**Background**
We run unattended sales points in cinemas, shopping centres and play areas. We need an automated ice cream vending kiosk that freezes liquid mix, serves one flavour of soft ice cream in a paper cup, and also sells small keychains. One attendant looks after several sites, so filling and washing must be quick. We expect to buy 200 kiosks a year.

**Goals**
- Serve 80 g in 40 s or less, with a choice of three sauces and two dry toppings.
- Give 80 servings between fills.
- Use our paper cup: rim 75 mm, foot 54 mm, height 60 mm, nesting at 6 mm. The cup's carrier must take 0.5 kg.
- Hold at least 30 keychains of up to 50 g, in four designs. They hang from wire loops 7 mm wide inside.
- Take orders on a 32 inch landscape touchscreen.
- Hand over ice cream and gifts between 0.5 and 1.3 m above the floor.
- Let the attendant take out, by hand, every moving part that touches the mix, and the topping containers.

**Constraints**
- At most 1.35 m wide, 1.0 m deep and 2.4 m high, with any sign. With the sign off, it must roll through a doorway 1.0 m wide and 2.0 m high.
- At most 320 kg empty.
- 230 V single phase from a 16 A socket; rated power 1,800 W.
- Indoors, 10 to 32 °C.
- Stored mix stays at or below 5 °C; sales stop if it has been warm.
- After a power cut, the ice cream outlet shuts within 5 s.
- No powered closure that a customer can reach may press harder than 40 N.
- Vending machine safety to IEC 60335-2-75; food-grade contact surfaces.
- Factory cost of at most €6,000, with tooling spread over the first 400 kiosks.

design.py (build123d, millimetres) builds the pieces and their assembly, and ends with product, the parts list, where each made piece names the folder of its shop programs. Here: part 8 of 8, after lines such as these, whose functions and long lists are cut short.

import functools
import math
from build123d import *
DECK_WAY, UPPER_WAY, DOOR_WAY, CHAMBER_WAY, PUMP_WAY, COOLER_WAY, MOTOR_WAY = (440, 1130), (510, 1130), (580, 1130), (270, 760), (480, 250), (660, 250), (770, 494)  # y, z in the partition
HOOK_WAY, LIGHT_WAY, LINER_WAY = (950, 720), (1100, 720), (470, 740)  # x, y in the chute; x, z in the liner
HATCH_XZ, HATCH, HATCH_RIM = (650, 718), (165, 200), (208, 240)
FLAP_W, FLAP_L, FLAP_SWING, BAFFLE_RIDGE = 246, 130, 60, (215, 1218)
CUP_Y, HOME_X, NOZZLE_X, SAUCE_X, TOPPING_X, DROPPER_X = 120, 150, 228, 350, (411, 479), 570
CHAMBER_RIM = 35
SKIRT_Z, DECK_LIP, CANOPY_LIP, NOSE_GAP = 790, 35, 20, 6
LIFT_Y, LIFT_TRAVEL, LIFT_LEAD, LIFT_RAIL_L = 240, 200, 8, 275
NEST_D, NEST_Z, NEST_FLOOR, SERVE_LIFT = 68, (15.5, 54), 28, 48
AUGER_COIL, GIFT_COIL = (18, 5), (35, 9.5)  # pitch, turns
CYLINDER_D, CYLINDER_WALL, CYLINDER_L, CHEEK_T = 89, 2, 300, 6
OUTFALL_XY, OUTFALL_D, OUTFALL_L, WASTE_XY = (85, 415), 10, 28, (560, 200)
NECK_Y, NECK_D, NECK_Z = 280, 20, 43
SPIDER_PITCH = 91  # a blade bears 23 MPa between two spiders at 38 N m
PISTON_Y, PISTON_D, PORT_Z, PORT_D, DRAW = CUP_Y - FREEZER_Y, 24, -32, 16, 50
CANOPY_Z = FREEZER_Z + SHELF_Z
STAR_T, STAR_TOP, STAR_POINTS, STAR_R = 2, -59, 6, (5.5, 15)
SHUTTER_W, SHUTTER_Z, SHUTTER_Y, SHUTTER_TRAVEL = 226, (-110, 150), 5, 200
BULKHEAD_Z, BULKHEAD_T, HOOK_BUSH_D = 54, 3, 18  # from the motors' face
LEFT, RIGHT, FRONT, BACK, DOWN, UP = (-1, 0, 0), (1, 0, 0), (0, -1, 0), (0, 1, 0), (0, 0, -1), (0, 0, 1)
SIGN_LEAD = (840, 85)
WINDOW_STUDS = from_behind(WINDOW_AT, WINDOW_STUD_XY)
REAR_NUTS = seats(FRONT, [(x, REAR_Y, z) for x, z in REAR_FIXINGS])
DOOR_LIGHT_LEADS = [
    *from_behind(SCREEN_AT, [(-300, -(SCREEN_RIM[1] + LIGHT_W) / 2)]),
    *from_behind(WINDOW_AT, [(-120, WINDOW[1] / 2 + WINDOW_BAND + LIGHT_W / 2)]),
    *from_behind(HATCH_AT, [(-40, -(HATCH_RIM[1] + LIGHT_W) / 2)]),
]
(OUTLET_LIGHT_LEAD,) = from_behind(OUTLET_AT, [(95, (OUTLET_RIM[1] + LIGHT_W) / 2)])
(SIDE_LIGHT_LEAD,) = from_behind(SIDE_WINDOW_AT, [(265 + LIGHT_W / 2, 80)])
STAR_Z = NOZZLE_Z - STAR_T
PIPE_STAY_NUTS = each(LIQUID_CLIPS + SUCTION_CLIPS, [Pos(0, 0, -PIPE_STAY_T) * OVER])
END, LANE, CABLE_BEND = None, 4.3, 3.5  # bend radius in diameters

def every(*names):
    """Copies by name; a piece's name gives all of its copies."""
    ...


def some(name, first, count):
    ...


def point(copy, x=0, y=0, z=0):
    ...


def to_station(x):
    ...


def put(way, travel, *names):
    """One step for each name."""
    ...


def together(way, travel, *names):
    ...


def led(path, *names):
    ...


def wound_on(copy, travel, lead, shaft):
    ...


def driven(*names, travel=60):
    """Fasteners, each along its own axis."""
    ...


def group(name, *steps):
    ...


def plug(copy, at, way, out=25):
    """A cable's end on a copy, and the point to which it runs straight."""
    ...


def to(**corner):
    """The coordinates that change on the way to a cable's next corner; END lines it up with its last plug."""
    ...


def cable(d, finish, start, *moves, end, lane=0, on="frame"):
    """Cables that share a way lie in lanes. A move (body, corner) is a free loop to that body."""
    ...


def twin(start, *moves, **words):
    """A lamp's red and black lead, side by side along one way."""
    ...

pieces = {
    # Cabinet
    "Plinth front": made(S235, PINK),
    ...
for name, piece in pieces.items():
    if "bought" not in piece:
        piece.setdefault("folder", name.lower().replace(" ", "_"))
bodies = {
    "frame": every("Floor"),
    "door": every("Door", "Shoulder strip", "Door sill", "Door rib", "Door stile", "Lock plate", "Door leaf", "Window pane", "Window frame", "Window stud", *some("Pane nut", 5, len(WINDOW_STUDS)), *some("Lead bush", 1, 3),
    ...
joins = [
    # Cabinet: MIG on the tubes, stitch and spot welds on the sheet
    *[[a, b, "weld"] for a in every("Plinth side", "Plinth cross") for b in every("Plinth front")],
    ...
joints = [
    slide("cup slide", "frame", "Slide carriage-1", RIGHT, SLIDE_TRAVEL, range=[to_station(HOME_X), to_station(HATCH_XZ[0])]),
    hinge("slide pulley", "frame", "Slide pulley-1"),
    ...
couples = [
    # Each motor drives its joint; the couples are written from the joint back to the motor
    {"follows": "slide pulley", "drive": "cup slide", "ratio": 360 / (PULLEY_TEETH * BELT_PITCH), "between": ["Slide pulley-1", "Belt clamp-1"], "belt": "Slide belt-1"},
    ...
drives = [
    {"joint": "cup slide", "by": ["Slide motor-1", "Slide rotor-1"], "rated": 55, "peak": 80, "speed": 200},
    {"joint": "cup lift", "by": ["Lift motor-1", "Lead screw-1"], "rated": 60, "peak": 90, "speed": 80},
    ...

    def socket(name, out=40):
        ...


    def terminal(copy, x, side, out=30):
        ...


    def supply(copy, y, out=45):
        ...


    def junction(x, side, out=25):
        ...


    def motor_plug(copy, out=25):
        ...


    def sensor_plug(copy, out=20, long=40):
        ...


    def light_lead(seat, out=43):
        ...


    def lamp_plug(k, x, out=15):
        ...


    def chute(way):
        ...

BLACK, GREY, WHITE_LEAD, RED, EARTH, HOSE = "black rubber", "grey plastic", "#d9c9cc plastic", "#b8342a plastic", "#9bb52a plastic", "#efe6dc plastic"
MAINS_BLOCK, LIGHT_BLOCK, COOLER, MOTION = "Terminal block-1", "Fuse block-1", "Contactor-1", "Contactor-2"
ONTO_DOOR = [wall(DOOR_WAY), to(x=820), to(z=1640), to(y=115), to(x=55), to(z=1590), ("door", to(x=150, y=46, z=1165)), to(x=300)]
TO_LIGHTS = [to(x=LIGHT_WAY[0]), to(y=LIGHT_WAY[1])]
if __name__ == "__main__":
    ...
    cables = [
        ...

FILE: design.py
        *[cable(6, HOSE, plug(f"Pump-{k}", (0, -8, 34), UP, 22), to(y=156 - 18 * k), to(z=380), to(x=38), to(z=CANOPY_Z + 20), to(x=90), to(x=150, y=94 - 8 * k), to(x=END), to(z=1000), to(y=END, z=920),
                end=plug(f"Sauce fitting-{4 - k}", (0, 0, 4), UP, 35)) for k in (1, 2, 3)],
        # Drain hose from the freezer's base
        cable(12, HOSE, plug("Outfall-1", (0, 0, -OUTFALL_L), DOWN, 45), to(x=420), to(y=402), to(z=560), to(x=END), to(z=338), to(y=END), end=plug("Waste can-1", (0, 0, 130), UP)),
        # Front door: 12 V, signals, network
        cable(7, RED, terminal(LIGHT_BLOCK, 26, 1), to(x=1090), *ONTO_DOOR, end=plug("Door junction-1", (50, -10, 11), RIGHT), lane=-1.3),
        cable(7, GREY, socket("door"), *ONTO_DOOR, end=plug("Door junction-1", (50, 10, 15), RIGHT)),
        cable(5, GREY, plug("Modem-1", (20, 30, 14), BACK), to(x=965), *ONTO_DOOR[:-1], to(x=END), end=plug("Touchscreen-1", (-90, -80, -45), FRONT), lane=1.3),
        cable(6, BLACK, junction(0, 1), end=plug("Touchscreen-1", (0, -80, -44.2), FRONT), on="door"),
        *twin(junction(30, 1, 40), to(x=END), end=light_lead(DOOR_LIGHT_LEADS[0], 25), on="door"),
        *twin(junction(44, -1), to(x=END), end=light_lead(DOOR_LIGHT_LEADS[1]), on="door"),
        *twin(junction(33, -1), end=lamp_plug(5, 0, 39), on="door"),
        *twin(junction(22, -1, 90), to(x=488), to(z=400), end=lamp_plug(4, -20, 39), on="door"),
        *[lead for k in (1, 2, 3) for lead in twin(lamp_plug(k + 1, 20), end=lamp_plug(k, -20), on="door")],
        *twin(junction(11, -1, 80), to(x=494), to(z=END), end=light_lead(DOOR_LIGHT_LEADS[2]), on="door"),
        cable(4, GREY, junction(0, -1, 70), to(x=END, y=END), end=sensor_plug("Beam sensor-1", 18), on="door"),
        cable(4, BLACK, junction(-11, -1, 60), to(x=END), end=plug("Shutter motor-1", (-68.5, 0, -12.5), LEFT), on="door"),
        *[cable(4, GREY, junction(-22 - 11 * k, -1, 25 - 5 * k), to(x=END, y=END), end=sensor_plug(name, 34 + 7 * k), on="door") for k, name in enumerate(("Limit sensor-2", "Beam sensor-2", "Limit sensor-1"))],
        # Gift hooks, in rolling loops behind the drawers
        *[cable(4, WHITE_LEAD, socket(f"hook {k}", 47 - LANE * k), chute(HOOK_WAY), to(z=1215), to(y=480), to(z=1270), to(y=520), ("drawer 1", to(x=END, y=640, z=1340)), to(y=END),
                end=motor_plug(f"Hook motor-{k}", 35), lane=2.5 - k) for k in (1, 2)],
        *[cable(4, WHITE_LEAD, socket(f"hook {k}", 53 - LANE * k), to(y=480, z=1010), chute(HOOK_WAY), to(z=1495), to(y=410), to(z=1535), to(y=450), ("drawer 2", to(x=END, y=570, z=1590)), to(y=END),
                end=motor_plug(f"Hook motor-{k}", 35), lane=2.5 - k) for k in (3, 4)],
        # Coaxial lead of the aerial
        cable(3, BLACK, plug("Modem-1", (-10, 30, 14), BACK, 14), to(x=1040), to(y=END, z=UPPER_WAY[1] + 7), to(x=END), end=plug("Aerial-1", (0, 0, -14), DOWN)),
        # 12 V: router and lights
        cable(6, RED, supply("Light supply-1", 20), to(y=END), to(z=END), end=terminal(LIGHT_BLOCK, 9, 1)),
        cable(4, RED, terminal(LIGHT_BLOCK, -20, 1), to(x=1105), to(y=END, z=END), end=plug("Modem-1", (25, -30, 14), FRONT)),
        *twin(terminal(LIGHT_BLOCK, 26, -1, 20), *TO_LIGHTS, to(z=1760), to(x=END), to(y=END), end=plug("Sign lamp-1", (*SIGN_LEAD, 3), DOWN, 87), lane=-2),
        *twin(terminal(LIGHT_BLOCK, 9, -1, 26), *TO_LIGHTS, to(z=END), end=light_lead(SIDE_LIGHT_LEAD, 53), lane=-1),
        *twin(terminal(LIGHT_BLOCK, -9, -1, 32), *TO_LIGHTS, to(z=END), to(y=END), end=plug("Gift lamp-1", (0, -205, 3), UP)),
        *twin(terminal(LIGHT_BLOCK, 0, -1, 44), *TO_LIGHTS, to(z=END), to(y=END), end=plug("Gift lamp-2", (0, -180, 3), UP, 20), lane=2),
        *twin(plug("Gift lamp-2", (0, -205, 3), UP, 70), to(y=END), to(x=END, z=END), end=plug("Rear lamp-1", (20, 0, 3), UP, 40)),
        *twin(terminal(LIGHT_BLOCK, -26, -1, 38), *TO_LIGHTS, to(z=1218), to(x=1130), to(y=130), ("gift door", to(x=END, y=60, z=END)), end=light_lead(OUTLET_LIGHT_LEAD, 20), lane=1),
    ]

    def bezel_steps(name, way):
        return put(way, 40, f"{name} diffuser", f"{name} light", f"{name} bezel")

    def drawer_steps(k):
        hooks = (2 * k + 1, 2 * k + 2)
        return [
            *(s for h in hooks for s in group(f"hook {h}", put(FRONT, 450, f"Helix hub-{h}", f"Hook rod-{h}", f"Gift helix-{h}"),
                                               wound_on(f"Keychain-{h}", 4 * GIFT_COIL[0], GIFT_COIL[0], f"Hook rod-{h}"))),
            *group(f"drawer {k + 1}", put(DOWN, 100, f"Gift tray-{k + 1}", f"Hook bulkhead-{k + 1}"), driven(*some("Tray nut", 4 * k + 1, 4), *some("Hook bush", 2 * k + 1, 2)),
                   *(together(BACK, 40, f"Hook motor-{h}", f"Hook shaft-{h}") for h in hooks), together(FRONT, 30, *some("Hook motor screw", 6 * k + 1, 6)),
                   put(RIGHT, 30, f"Runner slide-{2 * k + 1}"), put(LEFT, 30, f"Runner slide-{2 * k + 2}"), driven(*some("Tray screw", 4 * k + 1, 4)),
                   together(DOWN, 100, *some("Hook cover", 2 * k + 1, 2)),
                   *([{"put": [f"@hook {h}", f"Hook head-{h}"], "path": [[0, -BULKHEAD_Z, 0], [0, 0, -100]]}, *driven(f"Hub screw-{h}")] for h in hooks),
                   together(UP, 30, *some("Head screw", 4 * k + 1, 4))),
            *put(FRONT, 700, f"@drawer {k + 1}"),
        ]

    def topping_steps(k):
        return [
            *group(f"auger {k}", put(FRONT, 120, f"Auger spindle-{k}", f"Auger-{k}"), put(BACK, 30, f"Spindle ring-{k}")),
            *group(f"topping {k}", put(UP, 30, f"Trough-{k}", f"Canister-{k}", f"Canister lid-{k}"), put(FRONT, 140, f"@auger {k}", f"Topping flap-{k}"), driven(f"Flap screw-{k}"), put(RIGHT, 50, f"Spindle clip-{k}")),
        ]

    order = [
        # Weld the cabinet
        *put(UP, 60, "Plinth front-1"), *put(BACK, 60, "Plinth side", "Plinth cross", "Plinth front-2"), *put(DOWN, 60, "Plinth sleeve", "Castor pad"),
        *group("floor", put(DOWN, 30, "Floor", "Earth stud-5")), *group("partition", put(LEFT, 60, "Partition", "Earth stud-1", "Earth stud-2")),
        *group("hood", put(DOWN, 360, "Hood", "Hood end", "Hood baffle")),
        *put(UP, 60, "@floor", "@hood", "Post"), *together(LEFT, 60, *some("Side rail", 1, 3)), *together(RIGHT, 320, *some("Side rail", 4, 3)),
        *together(FRONT, 100, "Low rail-1", "Low rail-3"), *put(UP, 1400, "Low rail-2", "Deck rail", "Deck arm"), *driven("Rail sleeve"),
        *group("pipe stay", put(UP, 30, "Pipe stay"), driven(*some("Clinch nut", 5 + len(REAR_NUTS), len(PIPE_STAY_NUTS)), travel=20)), *put(UP, 1400, "@pipe stay"),
        *put(FRONT, 80, "Door strike"), *put(RIGHT, 300, "@partition"), *put(RIGHT, 300, "Drawer rail-2", "Drawer rail-4", "Column bracket", "Gift chute", "Gift baffle"),
        *group("service door", put(DOWN, 30, "Service door", "Earth stud-4"), put(LEFT, 60, "Service stile", "Service plate")),
        *group("right side", put(RIGHT, 50, "Right side", "Hinge stud", "@service door"), together(LEFT, 150, "Service hinge", "Service leaf"), put(LEFT, 150, "Service keeper", "Drawer rail-1", "Drawer rail-3")),
        *put(RIGHT, 200, "@right side"), *put(LEFT, 200, "Left side"), *put(UP, 60, "Roof"), *group("rear wall", put(FRONT, 30, "Rear wall", *some("Clinch nut", 5, len(REAR_NUTS)))), *put(BACK, 60, "@rear wall"),
        # Castors and small fittings, after coating
        *(s for k in range(1, 5) for s in together(DOWN, 60, *(f"Castor {part}-{k}" for part in ("plate", "body", "foot", "wheel")))), *driven("Castor screw"),
        *driven("Grommet", "Roof grommet-1", *(f"Earth {part}-{k}" for k in (1, 2, 5) for part in ("tag", "nut")), "Door switch", "Sensor nut-1", "Mains inlet", "Inlet screw", "Service station", *some("Panel screw", 5, 2)), *put(FRONT, 60, "Inlet boot"),
        *(s for part in ("tag", "nut") for s in led([[0, 0, 60], [-100, 0, 0], [0, 300, 0]], f"Earth {part}-4")),
        *together(RIGHT, 40, "Service lock", "Service plug", "Service keys"), *put(LEFT, 40, "Service lock nut", "Service cam"), *driven("Service cam screw"),
        *put(RIGHT, 40, "Side pane"), *bezel_steps("Side", RIGHT), *driven("Side screw", "Gift lamp", "Rear lamp", "Lead bush-5"),
        *put(UP, 30, "Aerial"), *put(DOWN, 30, "Aerial nut"),
        # Condensing unit and sauces
        *led([[20, 0, 0], [0, 0, 10], [0, 450, 0]], "Coil gasket"), *driven("Liner grommet-2", "Small grommet-2", "Small grommet-3", travel=30),
        *led([[12, 0, 0], [0, 0, 24], [0, 450, 0]], "Condenser", "Condenser fan", "Compressor", "Condenser pipes"),
        *driven("Condenser bolt-1", "Condenser bolt-3", travel=400), *led([[0, 0, 110], [0, 100, 0]], "Condenser bolt-2", "Condenser bolt-4"), *driven("Hood plug"),
        *group("sauce rack", put(UP, 30, "Sauce rack"), *(together(FRONT, 220, f"Pump-{k}", f"Pump rotor-{k}") for k in (1, 2, 3)), driven("Pump screw")),
        *led([[0, 0, 3], [0, -350, 0]], "@sauce rack"), *driven("Sauce rack screw"), *led([[0, 0, 50], [0, -300, 0]], "Bottle"),
        # Cup carrier, on the chamber's floor
        *group("cup arm", put(UP, 30, "Cup arm"), together(UP, 30, "Bearing outer", "Bearing inner"), together(DOWN, 40, "Spin motor", "Spin shaft"), driven("Spin motor screw"),
               put(UP, 40, "Pinion-2", "Turntable", "Nest pin", "Insert-1", "Gear cover"), driven("Table washer", "Table screw", "Gear cover screw")),
        *group("mast", put(UP, 30, "Mast"), put(FRONT, 30, "Lift rail"), driven("Lift rail screw"), put(DOWN, 80, "Lift carriage"), put(FRONT, 40, "Lift block"), driven("Block screw"),
               put(DOWN, 60, "Lift nut"), driven("Lift nut screw"), put(UP, 260, "@cup arm"), driven("Arm screw")),
        *group("lift", put(UP, 30, "Carriage plate"), together(DOWN, 320, "Lift motor", "Lead screw"), driven("Lift motor screw"), put(UP, 400, "@mast"), driven("Mast screw"),
               put(UP, 30, "Lift cap", "Lift bush"), driven("Cap screw"), put(UP, 320, "Lift cover"), put(RIGHT, 40, "Chain hanger"), driven("Cover screw", "Chain screw", "Cable clip", "Clip screw")),
        *group("shield", put(BACK, 30, "Cup shield", "Shield stay")),
        *group("slide motor", put(UP, 30, "Slide motor plate"), together(DOWN, 40, "Slide motor", "Slide rotor"), driven("Slide motor screw"), put(UP, 40, "Slide pulley"), driven("Pulley screw")),
        *group("slide", put(UP, 30, "Slide beam", "Slide rail"), put(FRONT, 20, "Slot cover"), driven("Slide rail screw"), put(RIGHT, 170, "Slide carriage"), put(UP, 100, "Idler plate", "@slide motor"), driven("End screw"),
               put(UP, 40, "Idler post", "Idler"), driven("Idler screw", "Idler nut"), driven("Buffer", travel=7), put(LEFT, 70, "Home sensor-1", "Sensor nut-2"),
               put(UP, 80, "@lift"), driven("Carriage screw"), [{"put": every("Slide belt"), "in_place": "wound"}], put(UP, 320, "Belt clamp"), driven("Clamp screw"), put(BACK, 120, "Home sensor-2", "Sensor nut-3"),
               put(LEFT, 100, "@shield"), driven("Stay screw")),
        *group("chamber", put(UP, 50, "Chamber floor", "Chamber end", "Liner"), put(FRONT, 350, "Splash plate"), driven("Splash screw", "Splash nut", "Liner grommet-1", "Small grommet-1"),
               put(UP, 420, "Chain anchor", "Slide foot", "@slide"), driven("Anchor screw", "Foot screw")),
        # Freezer
        *group("hopper", put(UP, 200, "Hopper"), put(DOWN, 160, "Hopper coil")),
        *group("beater", put(FRONT, 400, "Beater shaft", "Beater spider"), wound_on("Beater helix-1", 330, SPIDER_PITCH, "Beater shaft-1"), put(FRONT, 120, "Pusher core", "Pusher flight"),
               put(RIGHT, 30, "Scraper blade-1"), put(LEFT, 30, "Scraper blade-2"), put(BACK, 80, "Shaft seal")),
        *group("piston", put(DOWN, 80, "Piston", "Piston ring-2", "Piston ring-1")),
        *group("head", put(UP, 150, "Dispensing door", "@piston"), put(DOWN, 30, "Star cap"), put(BACK, 20, "Nose bush", "Door gasket"), put(UP, 50, "Head magnet")),
        *group("actuator", put(UP, 30, "Draw bracket"), together(UP, 130, "Actuator", "Actuator rod"), driven("Actuator screw")),
        *group("liquid side", put(BACK, 40, "Expansion valve", "Solenoid valve"), group("liquid branch", put(UP, 30, "Liquid branch", "Liquid tee")), put(BACK, 40, "@liquid branch")),
        *group("suction side", put(UP, 30, "Suction branch", "Suction tee"), put(FRONT, 40, "Pressure regulator")),
        *group("freezer back", put(BACK, 40, "Freezer back", "Short shelf", "Long shelf")),
        *group("freezer base", put(UP, 100, "Freezer base", "Base end", "Outfall", "Sensor lug"), put(FRONT, 60, "Base saddle"), put(LEFT, 30, "Earth stud-7"), put(UP, 140, "Freezer belly"), put(FRONT, 60, "Freezer front", "Door stud", "Switch lug")),
        *group("freezer", put(BACK, 60, "Cylinder", "Cylinder end"), put(FRONT, 400, "Evaporator"), put(UP, 260, "Feed neck", "@hopper"), put(FRONT, 60, "Front collar"),
               put(BACK, 80, "@freezer back"), led([[0, -CHEEK_T - 2, 0], [0, 0, -380]], "@freezer base"), put(RIGHT, 120, "Probe well"), put(BACK, 180, "@liquid side", "@suction side"),
               led([[0, 0, -35], [-200, 0, 0]], *some("Shelf screw", 1, 2)), led([[0, 0, -15], [200, 0, 0]], "Shelf screw-3"), driven("Earth tag-7", "Earth nut-7", travel=30), led([[0, 35, 0], [0, 0, 330]], "Drive bell"),
               *(led([[3 * side, 0, 0], [0, 0, 380]], f"Freezer side-{k}") for k, side in ((1, 1), (2, -1))), driven("Case screw"),
               led([[0, 35, 0], [0, 0, 350]], "Reducer", "Reducer output", "Reducer input"), driven("Reducer screw"), [{"put": every("Case foam"), "in_place": "poured"}],
               put(FRONT, 40, "Head switch"), driven("Speed sensor", "Sensor nut-4", "Sensor nut-6"), put(FRONT, 100, "@actuator"), driven("Draw bracket screw"),
               put(FRONT, 420, "@beater", "@head"), driven("Hand nut", "Draw pin"), put(UP, 220, "Air tube"), put(RIGHT, 90, "Barrel probe")),
        *led([[0, 0, 50], [0, -750, 0]], "@freezer"), *(s for k, side in ((1, -1), (3, 1)) for s in led([[0, 0, 110], [30 * side, 0, 0], [0, -450, 0]], f"Freezer bolt-{k}")),
        *driven("Freezer nut-1", "Freezer nut-3"),
        *group("suction line", put(UP, 30, "Suction line"), [{"put": every("Lagging"), "along": "Suction line-1"}], together(DOWN, 900, "Suction clip")),
        *group("liquid line", put(UP, 30, "Liquid line"), together(DOWN, 900, "Liquid clip")),
        *(s for name, ahead in (("@liquid line", 460), ("@suction line", 410)) for s in led([[0, 0, 530], [0, -ahead, 0], [0, 0, -110], [0, -300, 0]], name)),
        *driven(*some("Pipe clip screw", 1, 3)), *led([[0, -20, 0], [40, 0, 0], [0, 320, 0]], *some("Pipe clip screw", 4, 3)),
        *group("motor", together(DOWN, 30, "Beater motor", "Beater rotor"), put(UP, 30, "Motor plate"), driven("Motor bolt"), driven("Motor nut", travel=11),
               put(UP, 160, "Hanger", *some("Hanger nut", 9, 4), *some("Hanger nut", 5, 4)), driven(*some("Hanger nut", 13, 4))),
        *led([[0, 0, -50], [0, 450, 0]], "@motor"), *led([[0, 0, 110], [0, 300, 0]], "Freezer bolt-2", "Freezer bolt-4"), *driven(*some("Hanger nut", 1, 4), "Freezer nut-2", "Freezer nut-4"),
        *group("guard", put(BACK, 60, "Guard plate"), together(BACK, 60, *some("Guard spacer", 3, 4)), driven(*some("Guard screw", 3, 4))),
        *put(BACK, 200, "@guard"), *together(BACK, 200, *some("Guard spacer", 1, 2)), *driven(*some("Guard screw", 1, 2), travel=25),
        *put(BACK, 200, "Reducer pulley", "Motor pulley"), *driven("Vee screw", travel=30), {"put": every("Vee belt"), "in_place": "wound"},  # laid on slack, then the motor is lowered
        *put(BACK, 200, "Guard cover"), *driven("Guard cover screw"),
        *group("lid", put(DOWN, 40, "Hopper lid", "Lid foam", "Lid liner", "Mix probe"), driven("Probe nut")), *led([[0, 0, 200], [0, -540, 0]], "@lid"), *led([[0, 0, 5], [0, -320, 0]], "Waste can"),
        # The chamber slides in round the freezer's belly; then the deck with dropper and toppings
        *led([[0, 0, 4], [0, -450, 0]], "@chamber"), *driven("Chamber screw", travel=140),
        *topping_steps(1), *topping_steps(2),
        *group("dropper top", put(UP, 30, "Dropper top"), together(UP, 40, "Dropper motor", "Dropper shaft"), driven("Dropper motor screw"), put(DOWN, 30, "Hex coupling"), driven("Coupling screw"),
               put(UP, 80, "Pivot pin", "Turn sensor", "Sensor nut-5", "Cup tube")),
        *group("pocket", put(FRONT, 200, "Pocket wall", "Pocket floor", "Pocket roof")),
        *group("deck", put(UP, 80, "Deck", "Spout", "Auger plate"), put(DOWN, 80, "@pocket", *some("Clinch nut", 1, 4)), driven("Cup sensor"), put(RIGHT, 60, "Cup sensor nut"),
               put(UP, 40, "Sauce block"), driven("Sauce screw", "Sauce fitting"),
               *(together(BACK, 120, f"Auger motor-{k}", f"Auger shaft-{k}") for k in (1, 2)), driven("Auger motor screw", "Drive dog"), driven(*some("Hub screw", 5, 2)),
               put(UP, 60, "Dropper base", "Spacer"), driven("Spacer low screw"), put(UP, 80, "Dropper ring", "Driving screw", "Dropper screw", "Turn target", "@dropper top"), driven("Spacer top screw"),
               put(UP, 700, "Cup stack"), put(UP, 30, "Tube cap")),
        *led([[0, 0, 65], [0, -450, 0]], "@deck"), *led([[0, 0, 60], [0, 200, 0], [150, 0, 0], [0, 400, 0]], "Deck screw-1"), *driven(*some("Deck screw", 2, 3)),
        *group("canopy", put(UP, 30, "Head canopy", "Roof grommet-2")), *led([[0, 0, CANOPY_LIP], [0, -450, 0]], "@canopy"), *driven("Canopy screw"),
        *(s for k in (1, 2) for s in led([[0, -9, 0], [0, 0, 70], [0, -300, 0]], f"@topping {k}")), *driven("Trough screw", travel=80),
        *group("drip tray", put(UP, 30, "Drip tray", "Drip tray end", "Drip grate")), *led([[0, 0, CHAMBER_RIM + 2], [0, -220, 0]], "@drip tray"),
        *led([[0, 0, 12], [60, 0, 0], [0, -200, 0]], "Cup nest"), *driven("Nest screw"), *led([[0, 0, 50], [60, 0, 0], [0, -200, 0]], "Cup"),
        # Electrical plate
        *group("electrics", put(LEFT, 40, "Electrical plate", "Board post", "Earth stud-3"), driven("Earth tag-3", "Earth nut-3"), put(RIGHT, 130, "Drive supply", "Light supply"), driven("Supply screw"),
               put(RIGHT, 130, "Controller board", "Stepper driver", "Modem", "Capacitor module", "Inverter", "DIN rail"), driven("Board screw", "Unit screw"), put(RIGHT, 130, "Breaker", "Drive breaker", "Contactor", "Terminal block", "Fuse block")),
        *led([[40, 0, 0], [0, 600, 0]], "@electrics"), *driven(*some("Panel screw", 1, 4)),
        # Gift column
        *put(FRONT, 60, "Column front"), *driven("Column foot screw", "Column top screw"),
        *put(FRONT, 600, "Runner"), *driven("Runner screw"), *drawer_steps(0), *drawer_steps(1),
        *group("gift door", put(UP, 100, "Gift door", "Gift shoulder strip"), together(BACK, 60, "Gift hinge", "Gift leaf"), put(BACK, 130, "Latch tongue", "Pane stud"),
               together(BACK, 130, "Flap hinge", "Flap leaf"), driven("Flap nut"), put(BACK, 130, "Gift flap", "Gift pane", "Pane strip"), together(BACK, 60, *some("Pane nut", 1, 4)), bezel_steps("Outlet", FRONT), driven("Outlet screw", "Lead bush-4")),
        *put(FRONT, 160, "@gift door"), *driven("Hinge nut"), *together(LEFT, 80, "Latch body", "Latch bolt"), *driven("Latch screw"),
        # Front door
        *group("shutter", put(BACK, 30, "Shutter", "Rack"), driven("Rack screw"), put(LEFT, 30, "Left guide"), put(RIGHT, 30, "Right guide")),
        *group("shutter drive", put(BACK, 30, "Shutter bracket"), together(BACK, 30, "Shutter motor", "Shutter shaft"), driven("Shutter motor screw", "Pinion-1")),
        *group("door", put(UP, 100, "Door", "Shoulder strip"), put(BACK, 50, "Guide stud"), put(FRONT, 50, "Window stud"), put(DOWN, 30, "Door sill", "Earth stud-6"), together(BACK, 60, "Door hinge", "Door leaf"),
               put(BACK, 70, "Door rib", "Door stile", "Lock plate", "Door junction"), driven("Junction screw", "Earth tag-6", "Earth nut-6", travel=30),
               *(bezel_steps(name, FRONT) for name in ("Screen", "Window", "Hatch")),
               put(FRONT, 40, "Short block", "Short block face", "Long block", "Long block face", "Badge block", "Badge face"), driven("Trim screw", "Block lamp", *some("Lead bush", 1, 3)),
               put(BACK, 70, "Window pane", "Window frame"), together(BACK, 60, *some("Pane nut", 5, len(WINDOW_STUDS))),
               together(FRONT, 80, "Touchscreen", "Display"), put(BACK, 40, "Screen strap"), driven("Strap screw", "Screen screw"),
               together(FRONT, 70, "Lock housing", "Lock handle"), put(BACK, 70, "Lock nut", "Door magnet", "@shutter"),
               put(BACK, 60, "@shutter drive"), driven("Guide nut"), put(RIGHT, 30, "Limit sensor", "Beam sensor-2"), put(LEFT, 28, "Beam sensor-1")),
        *put(FRONT, 100, "Sill strip", "Head strip", "@door"), *driven("Hinge rivet"), *led([[0, 6.5, 0], [-80, 0, 0], [0, 800, 0]], "Lock cam"), *driven("Cam washer", "Lock cam screw"),
        # Panels and sign
        *group("rear panel", put(FRONT, 30, "Rear panel", "Insect mesh")), *put(BACK, 30, "@rear panel"), *put(LEFT, 30, "Inlet grille"), *driven("Rear screw", "Grille screw"),
        *group("sign", put(FRONT, 40, "Sign back", "Sign lamp", "Sign case"), driven("Sign screw"), put(FRONT, 40, "Sign diffuser", "Sign face"), put(BACK, 30, "Sign foot"), driven("Sign foot screw")),
        *put(UP, 30, "@sign"), *driven("Roof screw"),
    ]

    show = [
        {"move": {"door lock": 90}, "light": True, "seconds": 0.2},
        {"move": {"door": 125}, "seconds": 0.7},
        {"move": {"cup lift": 150, "beater": 360, "condenser fan": 1440}, "seconds": 0.8},
        {"move": {"dropper": 360, "beater": 720, "condenser fan": 2160}, "seconds": 0.4},
        {"move": {"cup lift": SERVE_LIFT}, "seconds": 0.2},  # the sensor looks for the cup
        {"move": {"cup slide": to_station(NOZZLE_X), "cup lift": 150, "beater": 1080, "condenser fan": 3240}, "seconds": 0.6},
        {"move": {"cup lift": LIFT_TRAVEL, "draw piston": DRAW, "beater": 1440, "condenser fan": 3960}, "seconds": 0.4},
        {"move": {"cup lift": 130, "cup spin": -540, "beater": 2160, "condenser fan": 5400}, "seconds": 0.8},
        {"move": {"draw piston": 0, "cup lift": 90}, "seconds": 0.3},
        {"move": {"cup slide": to_station(SAUCE_X)}, "seconds": 0.3},
        {"move": {"cup spin": -720, **{f"pump {k}": 360 for k in (1, 2, 3)}}, "seconds": 0.3},
        {"move": {"cup slide": to_station(TOPPING_X[0])}, "seconds": 0.2},
        {"move": {"auger 1": -360, "cup spin": -900}, "seconds": 0.3},
        {"move": {"cup slide": to_station(TOPPING_X[1])}, "seconds": 0.2},
        {"move": {"auger 2": -360, "cup spin": -1080}, "seconds": 0.3},
        {"move": {"cup lift": SERVE_LIFT}, "seconds": 0.2},
        {"move": {"cup slide": to_station(HATCH_XZ[0])}, "seconds": 0.4},
        {"move": {"door": 0}, "seconds": 0.7},
        {"move": {"door lock": 0, "shutter": SHUTTER_TRAVEL, **{f"hook {k}": -360 for k in range(1, 5)}}, "seconds": 1},
    ]

    product = {
        "name": "Soft-serve vending kiosk with gift column",
        "yearly": 200,
        "pieces": pieces,
        "bodies": bodies,
        "joins": joins,
        "joints": joints,
        "stops": [{"joint": "gift flap", "at": FLAP_SWING, "between": ["Gift flap-1", "Gift baffle-1"]}],
        "couples": couples,
        "followers": [{"joint": "cup stack", "between": ["Cup stack-1", "Driving screw-1"], "toward": 1},
                      *[{"joint": f"keychain {k}", "between": [f"Keychain-{k}", f"Gift helix-{k}"], "pushed": True} for k in range(1, 5)]],
        "drives": drives,
        "tools": [{"on": "Cup nest-1", "at": point("Cup nest-1", z=NEST_Z[1]), "payload_kg": 0.5}],
        "cables": cables,
        "order": order,
        "show": show,
        "spec": {"grams": 245000, "size": [None, None, 2150], "volts": 230, "watts": 1800,
                 # The mix runs in by gravity; the pusher raises 0.5 bar at the port, and the cylinder is tried at twice that.
                 "loads": [{"in": "Cylinder-1", "bar": 1}],
                 "flows": [{"of": "ice cream mix", "bar": 0.5, "in": point("Feed neck-1", z=NECK_Z + 20), "out": point("Piston-1", z=STAR_Z + STAR_T / 2),
                            "open": {"draw piston": DRAW}, "shut": {"draw piston": 0}, "bore": 8}]},
    }
